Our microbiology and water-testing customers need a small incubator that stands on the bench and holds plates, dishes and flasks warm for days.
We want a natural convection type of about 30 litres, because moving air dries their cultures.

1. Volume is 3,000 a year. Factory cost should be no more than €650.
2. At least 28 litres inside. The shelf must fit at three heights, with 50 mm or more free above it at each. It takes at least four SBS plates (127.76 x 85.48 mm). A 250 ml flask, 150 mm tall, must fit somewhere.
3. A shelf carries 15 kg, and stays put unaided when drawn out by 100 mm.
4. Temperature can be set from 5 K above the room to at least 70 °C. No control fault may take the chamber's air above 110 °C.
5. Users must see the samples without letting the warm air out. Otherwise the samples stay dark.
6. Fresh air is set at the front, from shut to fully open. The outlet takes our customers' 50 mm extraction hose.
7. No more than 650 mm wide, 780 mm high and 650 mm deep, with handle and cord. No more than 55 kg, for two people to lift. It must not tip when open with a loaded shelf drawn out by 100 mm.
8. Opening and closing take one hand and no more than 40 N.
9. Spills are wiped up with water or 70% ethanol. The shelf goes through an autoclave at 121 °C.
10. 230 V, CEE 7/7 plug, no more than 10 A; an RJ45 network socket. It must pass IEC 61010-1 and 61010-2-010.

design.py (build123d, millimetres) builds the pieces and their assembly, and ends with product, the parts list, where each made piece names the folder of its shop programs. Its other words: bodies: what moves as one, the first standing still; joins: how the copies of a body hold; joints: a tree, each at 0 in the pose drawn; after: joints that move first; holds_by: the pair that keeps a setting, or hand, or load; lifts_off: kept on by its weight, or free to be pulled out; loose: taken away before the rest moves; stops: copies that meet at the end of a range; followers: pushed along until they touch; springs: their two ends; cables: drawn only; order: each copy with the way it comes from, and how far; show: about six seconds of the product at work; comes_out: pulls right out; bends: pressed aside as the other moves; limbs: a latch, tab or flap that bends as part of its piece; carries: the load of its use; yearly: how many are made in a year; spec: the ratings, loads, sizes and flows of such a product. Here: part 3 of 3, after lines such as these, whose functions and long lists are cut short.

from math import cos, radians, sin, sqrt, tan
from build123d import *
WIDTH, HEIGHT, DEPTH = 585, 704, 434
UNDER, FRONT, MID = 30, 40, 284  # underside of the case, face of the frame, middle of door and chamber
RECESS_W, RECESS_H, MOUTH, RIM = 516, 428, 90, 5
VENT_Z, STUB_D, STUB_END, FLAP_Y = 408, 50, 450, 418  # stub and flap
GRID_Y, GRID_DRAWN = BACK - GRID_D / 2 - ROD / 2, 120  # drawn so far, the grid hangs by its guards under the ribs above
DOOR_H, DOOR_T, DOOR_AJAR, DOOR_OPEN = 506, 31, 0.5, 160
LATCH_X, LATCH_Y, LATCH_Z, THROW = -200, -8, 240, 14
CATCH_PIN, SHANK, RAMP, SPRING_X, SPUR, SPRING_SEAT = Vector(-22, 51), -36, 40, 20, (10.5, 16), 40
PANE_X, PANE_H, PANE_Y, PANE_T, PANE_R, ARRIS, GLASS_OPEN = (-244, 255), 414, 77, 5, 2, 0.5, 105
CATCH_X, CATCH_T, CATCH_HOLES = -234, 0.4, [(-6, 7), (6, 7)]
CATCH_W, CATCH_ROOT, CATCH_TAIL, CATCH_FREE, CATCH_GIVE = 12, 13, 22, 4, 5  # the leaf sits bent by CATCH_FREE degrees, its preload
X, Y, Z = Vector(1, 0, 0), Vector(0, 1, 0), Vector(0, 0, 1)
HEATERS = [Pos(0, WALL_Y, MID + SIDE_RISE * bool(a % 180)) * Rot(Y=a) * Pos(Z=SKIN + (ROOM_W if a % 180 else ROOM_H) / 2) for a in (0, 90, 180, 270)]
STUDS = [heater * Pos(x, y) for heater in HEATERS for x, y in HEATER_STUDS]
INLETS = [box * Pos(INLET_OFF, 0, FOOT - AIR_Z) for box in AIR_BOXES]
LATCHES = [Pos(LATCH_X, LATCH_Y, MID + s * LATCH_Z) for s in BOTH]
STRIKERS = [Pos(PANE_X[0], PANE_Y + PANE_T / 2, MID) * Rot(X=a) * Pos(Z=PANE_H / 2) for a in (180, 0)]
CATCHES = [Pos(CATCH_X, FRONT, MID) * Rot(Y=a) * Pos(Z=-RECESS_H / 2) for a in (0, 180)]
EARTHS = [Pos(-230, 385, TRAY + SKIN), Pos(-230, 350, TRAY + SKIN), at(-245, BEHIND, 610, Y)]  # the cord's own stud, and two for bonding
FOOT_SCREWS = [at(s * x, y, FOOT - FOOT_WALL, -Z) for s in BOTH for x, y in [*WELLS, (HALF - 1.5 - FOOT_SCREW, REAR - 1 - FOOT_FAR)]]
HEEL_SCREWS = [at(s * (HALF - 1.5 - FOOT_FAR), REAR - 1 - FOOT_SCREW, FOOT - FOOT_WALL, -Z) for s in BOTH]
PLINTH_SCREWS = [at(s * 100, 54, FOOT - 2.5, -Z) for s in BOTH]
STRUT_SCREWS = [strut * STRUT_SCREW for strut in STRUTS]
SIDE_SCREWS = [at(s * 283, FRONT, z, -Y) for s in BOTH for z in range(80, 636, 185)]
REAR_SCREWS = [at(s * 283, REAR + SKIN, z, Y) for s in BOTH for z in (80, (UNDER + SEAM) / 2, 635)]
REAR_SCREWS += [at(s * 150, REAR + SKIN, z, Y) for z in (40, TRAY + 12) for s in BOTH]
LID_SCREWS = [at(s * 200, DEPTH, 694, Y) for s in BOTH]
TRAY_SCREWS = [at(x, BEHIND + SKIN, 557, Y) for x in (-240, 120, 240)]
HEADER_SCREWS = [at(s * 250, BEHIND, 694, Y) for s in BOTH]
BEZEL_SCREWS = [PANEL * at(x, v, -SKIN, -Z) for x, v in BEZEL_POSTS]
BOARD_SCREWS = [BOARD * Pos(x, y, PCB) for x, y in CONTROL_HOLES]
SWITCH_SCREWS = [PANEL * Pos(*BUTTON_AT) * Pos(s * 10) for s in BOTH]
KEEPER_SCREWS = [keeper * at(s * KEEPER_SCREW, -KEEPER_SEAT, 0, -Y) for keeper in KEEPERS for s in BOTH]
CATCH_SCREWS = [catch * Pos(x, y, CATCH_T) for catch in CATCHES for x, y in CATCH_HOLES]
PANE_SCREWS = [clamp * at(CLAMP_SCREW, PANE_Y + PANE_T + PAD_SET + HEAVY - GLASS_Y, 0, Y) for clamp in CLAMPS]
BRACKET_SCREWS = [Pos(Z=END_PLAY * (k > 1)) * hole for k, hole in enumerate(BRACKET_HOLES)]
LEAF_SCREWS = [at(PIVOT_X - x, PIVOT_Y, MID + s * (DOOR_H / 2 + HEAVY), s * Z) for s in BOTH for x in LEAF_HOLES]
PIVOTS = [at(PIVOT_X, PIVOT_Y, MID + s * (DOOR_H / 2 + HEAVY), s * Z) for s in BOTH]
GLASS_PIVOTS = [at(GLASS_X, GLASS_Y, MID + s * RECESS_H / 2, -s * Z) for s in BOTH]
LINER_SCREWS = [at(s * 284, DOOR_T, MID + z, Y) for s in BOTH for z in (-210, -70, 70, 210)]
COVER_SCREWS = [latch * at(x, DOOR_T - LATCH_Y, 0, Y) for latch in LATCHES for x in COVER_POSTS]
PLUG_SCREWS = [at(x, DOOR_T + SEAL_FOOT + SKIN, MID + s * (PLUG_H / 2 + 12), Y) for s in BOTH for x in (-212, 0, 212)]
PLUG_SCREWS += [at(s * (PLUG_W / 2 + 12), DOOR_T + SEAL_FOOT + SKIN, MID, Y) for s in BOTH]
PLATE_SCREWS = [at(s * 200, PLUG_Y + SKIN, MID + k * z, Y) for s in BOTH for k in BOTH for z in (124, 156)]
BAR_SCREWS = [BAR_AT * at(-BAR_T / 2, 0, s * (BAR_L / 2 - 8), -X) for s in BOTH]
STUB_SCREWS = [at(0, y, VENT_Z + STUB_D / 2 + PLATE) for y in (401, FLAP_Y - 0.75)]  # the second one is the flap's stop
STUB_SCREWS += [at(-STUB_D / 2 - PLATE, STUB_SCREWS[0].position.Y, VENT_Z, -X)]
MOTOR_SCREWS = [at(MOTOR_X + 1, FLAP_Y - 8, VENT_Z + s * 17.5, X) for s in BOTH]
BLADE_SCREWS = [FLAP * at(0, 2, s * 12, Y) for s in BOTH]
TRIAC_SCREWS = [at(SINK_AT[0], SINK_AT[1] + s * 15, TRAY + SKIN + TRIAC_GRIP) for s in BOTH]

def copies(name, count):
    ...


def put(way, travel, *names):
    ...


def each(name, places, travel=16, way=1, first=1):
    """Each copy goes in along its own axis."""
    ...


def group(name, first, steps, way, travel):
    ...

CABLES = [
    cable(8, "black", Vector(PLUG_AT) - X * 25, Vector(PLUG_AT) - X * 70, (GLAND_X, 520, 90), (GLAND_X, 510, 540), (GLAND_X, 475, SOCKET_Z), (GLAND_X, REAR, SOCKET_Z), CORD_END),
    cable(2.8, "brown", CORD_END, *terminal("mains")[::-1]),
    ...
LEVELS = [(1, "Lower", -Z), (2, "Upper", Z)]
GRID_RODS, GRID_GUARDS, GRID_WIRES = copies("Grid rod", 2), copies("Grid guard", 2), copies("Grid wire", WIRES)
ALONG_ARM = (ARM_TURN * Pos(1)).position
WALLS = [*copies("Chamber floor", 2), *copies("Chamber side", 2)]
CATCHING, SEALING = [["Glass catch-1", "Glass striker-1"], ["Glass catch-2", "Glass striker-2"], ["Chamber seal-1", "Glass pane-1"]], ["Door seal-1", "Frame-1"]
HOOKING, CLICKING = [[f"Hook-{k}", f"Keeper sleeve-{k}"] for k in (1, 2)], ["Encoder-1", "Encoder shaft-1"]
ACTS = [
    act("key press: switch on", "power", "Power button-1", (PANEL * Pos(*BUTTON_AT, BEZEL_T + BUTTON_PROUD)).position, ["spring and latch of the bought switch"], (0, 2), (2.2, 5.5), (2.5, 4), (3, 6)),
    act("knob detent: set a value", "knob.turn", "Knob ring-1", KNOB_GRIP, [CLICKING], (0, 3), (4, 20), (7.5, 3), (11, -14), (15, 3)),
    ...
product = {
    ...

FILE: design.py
    "stops": [
        {"joint": "door", "at": DOOR_OPEN, "between": ["Hinge leaf-2", "Upper bracket-1"]},
        {"joint": "latch", "at": 0, "between": ["Hook-2", "Upper latch cover-1"]}, {"joint": "latch", "at": THROW, "between": ["Hook-2", "Hook guide-2"]},
        {"joint": "glass", "at": GLASS_OPEN, "between": ["Glass hinge-1", "Frame-1"]},
        {"joint": "grid", "at": 0, "between": ["Grid frame-1", "Chamber back-1"]},
        {"joint": "power", "at": 0, "between": ["Switch plunger-1", "Mains switch-1"]}, {"joint": "power", "at": 3, "between": ["Switch plunger-1", "Mains switch-1"]},
        {"joint": "flap", "at": 0, "between": ["Flap blade-1", "Stub screw-2"]},
    ],
    "limbs": [{"name": f"catch {k}", "of": f"Glass catch-{k}", "box": [[-CATCH_W, CATCH_ROOT, -1], [CATCH_W, MOUTH - FRONT, 10]], "at": (place * Pos(0, CATCH_ROOT, CATCH_T / 2)).position,
               "axis": -place.x_axis.direction, "range": [-CATCH_FREE, CATCH_GIVE]} for k, place in enumerate(CATCHES, 1)],
    "followers": [{"joint": "latch", "between": HOOKING[1], "toward": -1}, *[{"joint": f"catch {k}", "between": [f"catch {k}", f"Glass striker-{k}"], "toward": -1} for k in (1, 2)]],
    "bends": [*CATCHING, SEALING, ["Flap seal-1", "Exhaust stub-1"]],
    "springs": [{"copy": f"Latch spring-{k + 1}", "from": ["handle", (latch * Pos(SPRING_X, SPUR[1])).position], "to": ["door", (latch * Pos(SPRING_X, SPRING_SEAT)).position]} for k, latch in enumerate(LATCHES)],
    "cables": CABLES,
    "order": [
        {"put": ["Frame-1"]}, *each("Bracket nut", BRACKET_SCREWS, way=-1), put(-Y, 16, "Earth stud-3"),
        *group("recess", "Mouth-1", each("Pivot nut", GLASS_PIVOTS, way=-1), Y, 30),
        *group("chamber", "Chamber floor-1", [put(Z, 30, *WALLS[2:]), put(Z, 30, WALLS[1]), put(Y, 30, "Chamber back-1"), put(Y, 30, "Exhaust stub-1", *copies("Strut", 2)), *each("Heater stud", STUDS),
                                              put(-X, 30, "Air box-1"), put(X, 30, "Air box-2"), put(-Z, 20, *copies("Inlet duct", 2))], Y, 40),
        *each("Heat plate", HEATERS[::2], 30), *each("Side heat plate", HEATERS[1::2], 30), *each("Heater", HEATERS, 30), *each("Heater spacer", STUDS, 20), *each("Heater bar", HEATERS), *each("Heater nut", STUDS),
        put(Y, 60, "Sensor-1"), put(-Y, 60, "Sensor nut-1"), put(Y, 130, "Rear wool-1"),
        # the cut-out comes as one sealed unit; its head hangs on the capillary until the rear panel takes it
        put(Y, 130, "Limiter bulb-1", "Limiter-1"), put(-Y, 70, "Bulb nut-1"),
        put(-Z, 90, "Floor wool-1"), *group("bottom", "Base-1", [put(Z, 10, *copies("Duct grommet", 2))], -Z, 100), *each("Strut screw", STRUT_SCREWS),
        put(Z, 90, "Top wool-1"), put(-X, 90, "Side wool-1"), put(X, 90, "Side wool-2"),
        put(Y, 110, *copies("Baffle", 2)), put(X, 70, "Flap shaft-1"), *group("flap disc", "Flap blade-1", [put(Y, 10, "Flap seal-1")], Y, 50), *each("Blade screw, thread lock", BLADE_SCREWS, 50), put(Z, 60, "Motor bracket-1"), *each("Stub screw", STUB_SCREWS),
        put(X, 30, "Flap motor-1", "Flap motor shaft-1"), *each("Motor screw", MOTOR_SCREWS, 30), put(Y, 16, "Flap set screw, thread lock-1"),
        put(-X, 40, "Side panel-1"), put(X, 40, "Side panel-2"), *each("Side screw", SIDE_SCREWS),
        *[step for k, _, way in LEVELS for step in group(f"keeper {k}", f"Keeper-{k}", [put(-Y, 20, f"Keeper sleeve-{k}"), put(way, 20, f"Keeper pin-{k}")], -Y, 40)], *each("Keeper screw", KEEPER_SCREWS),
        *[step for k, level, way in LEVELS for step in group(f"bracket {k}", f"{level} bracket-1", [put(-way, 10, f"Hinge bush-{k}")], -Y, 20)], *each("Bracket screw", BRACKET_SCREWS),
        put(-Y, 50, *copies("Glass catch", 2)), *each("Catch screw", CATCH_SCREWS), put(-Y, 70, "Chamber seal-1"),
        *group("shelf", "Grid frame-1", [put(Z, 30, *GRID_RODS), put(Z, 40, *GRID_GUARDS), put(Z, 20, *GRID_WIRES)], -Y, 320), put(-Y, 250, "Microplate-1"), put(-Y, 50, "Shoulder washer-1"), put(-Y, 50, "Pivot washer-1"),
        *group("inner door", "Glass pane-1", [put(-X, 30, "Glass channel-1"), put(-X, 30, "Glass strip-1"), *each("Glass striker", STRIKERS), *each("Pane sleeve", PANE_SCREWS), put(-Y, 10, "Glass pad-1", "Glass pad-3"), put(Y, 10, "Glass pad-2", "Glass pad-4"),
                                              put(-Y, 20, *copies("Glass hinge", 2)), *each("Glass plate", PANE_SCREWS), *each("Pane screw, thread lock", PANE_SCREWS, 25)], -Y, 70),
        put(-Y, 50, "Shoulder washer-2"), *each("Pivot screw", GLASS_PIVOTS, 60),
        {"group": "outer door", "steps": [
            {"put": ["Door skin-1"]}, *each("Leaf nut", LEAF_SCREWS, way=-1), *[put(way, 16, f"Hinge leaf-{k}") for k, _, way in LEVELS], *each("Leaf screw", LEAF_SCREWS),
            *group("grip", "Handle bar-1", [*[put(way, 25, f"{level} arm-1") for _, level, way in LEVELS], *each("Bar screw", BAR_SCREWS), put(-ALONG_ARM, 40, "Lower latch cover-1", "Upper latch cover-1"),
                                            {"put": copies("Hook", 2), "path": [ALONG_ARM * -20, Y * 40]}, *[put(way, 40, f"Arm pin-{k}") for k, _, way in LEVELS]], -Y, 90),
            put(Y, 40, *copies("Latch spring", 2)), put(Y, 50, *copies("Hook guide", 2)), put(Y, 40, "Door wool-1"), put(Y, 50, "Door liner-1"), *each("Liner screw", LINER_SCREWS), *each("Cover screw", COVER_SCREWS),
            put(Y, 20, "Door seal-1"), put(Y, 20, *copies("Seal spacer", 8)), put(Y, 40, "Plug wool-1"), put(Y, 40, "Door plug-1"), put(Y, 10, "Door plate-1"), *each("Door screw", PLUG_SCREWS + PLATE_SCREWS)]},
        {"put": ["@outer door"], "path": [X * -9, Y * -90]},
        *each("Hinge pin", PIVOTS, 20), put(-Z, 30, "Left foot-1", "Right foot-1", *copies("Rear foot", 2)), put(-Z, 30, "Plinth-1"), *each("Foot screw", FOOT_SCREWS + HEEL_SCREWS + PLINTH_SCREWS, 40),
        {"group": "electrics", "steps": [
            {"put": ["Tray-1"]}, put(-Z, 16, *copies("Standoff", 4), *copies("Earth stud", 2)), put(Z, 10, *copies("Grommet", 2)), put(Z, 16, "Power board-1", "Heat sink-1"),
            put(Z, 30, "Triac-1", *copies("Standoff screw", 4)), *each("Triac screw", TRIAC_SCREWS, 30)]},
        {"put": ["@electrics"], "path": [Y * 15, Z * 190]}, *each("Earth lug", EARTHS), *each("Earth washer", EARTHS), *each("Earth nut", EARTHS),

        *group("front", "Header-1", [put(Y, 10, "Lid tape-1"), put(Z, 10, "Bezel tape-1"), put(Y, 50, "Mains switch-1", "Switch plunger-1"), *each("Switch screw", SWITCH_SCREWS), *group("panel", "Bezel-1", [
            put(-Y, 10, "Face-1"), put(Y, 30, "Display-1"), put(Y, 30, "Encoder-1", "Encoder shaft-1"), put(-Y, 25, "Encoder nut-1"), *group("dial", "Knob-1", [put(-Y, 20, "Knob ring-1")], -Y, 25),
            *group("controller", "Control board-1", [put(-Y, 10, *copies("Key electrode", 5), "Display pad-1")], Y, 45), *each("Board screw", BOARD_SCREWS)], -Y, 40), *each("Bezel screw", BEZEL_SCREWS), put(-Y, 16, "Power button-1")], -Y, 30),
        *each("Header screw", TRAY_SCREWS + HEADER_SCREWS),
        *group("back", "Rear panel-1", [put(-Y, 20, "Network port-1"), put(Y, 20, "Cord gland-1", *copies("Network screw", 2)), put(-Y, 16, "Gland nut-1")], Y, 50),
        *each("Rear screw", REAR_SCREWS), put(Y, 20, "Limiter nut-1"), put(Y, 30, "Mains plug-1"), {"put": ["Lid-1"], "path": [Y * 5, Z * 0.5, Y * 20, Z * 40]}, *each("Top screw", LID_SCREWS),
    ],
    "show": [
        {"move": {"power": 3}, "seconds": 0.3}, {"light": True, "seconds": 0.3}, {"move": {"knob.turn": 180, "flap": 90}, "seconds": 0.8}, {"move": {"latch": THROW}, "seconds": 0.5},
        {"move": {"door": DOOR_OPEN}, "seconds": 1.6}, {"move": {"glass": GLASS_OPEN}, "seconds": 1.2}, {"move": {"grid": GRID_DRAWN}, "seconds": 1.2},
    ],
    "carries": [{"on": GRID_WIRES, "newtons": 200}],
    "spec": {
        "size": [WIDTH, None, HEIGHT], "grams": 48000, "volts": 230, "watts": 1600, "hot": {name: 300 for name in copies("Heater", 4)}, "range_c": [20, 80],
        "mates": [["Microplate-1", "SBS plate"], ["Microplate-1", "wells 96"]], "wetted": [*WALLS, "Chamber back-1", "Grid frame-1", "Glass pane-1", "Chamber seal-1"], "meets": ["water", "ethanol"],
        "flows": [{"of": "air", "bar": 0, "in": inlet.position, "out": [0, STUB_END - 3, VENT_Z], "open": {"flap": 90}, "bore": 3} for inlet in INLETS],
        "acts": ACTS,
    },
}
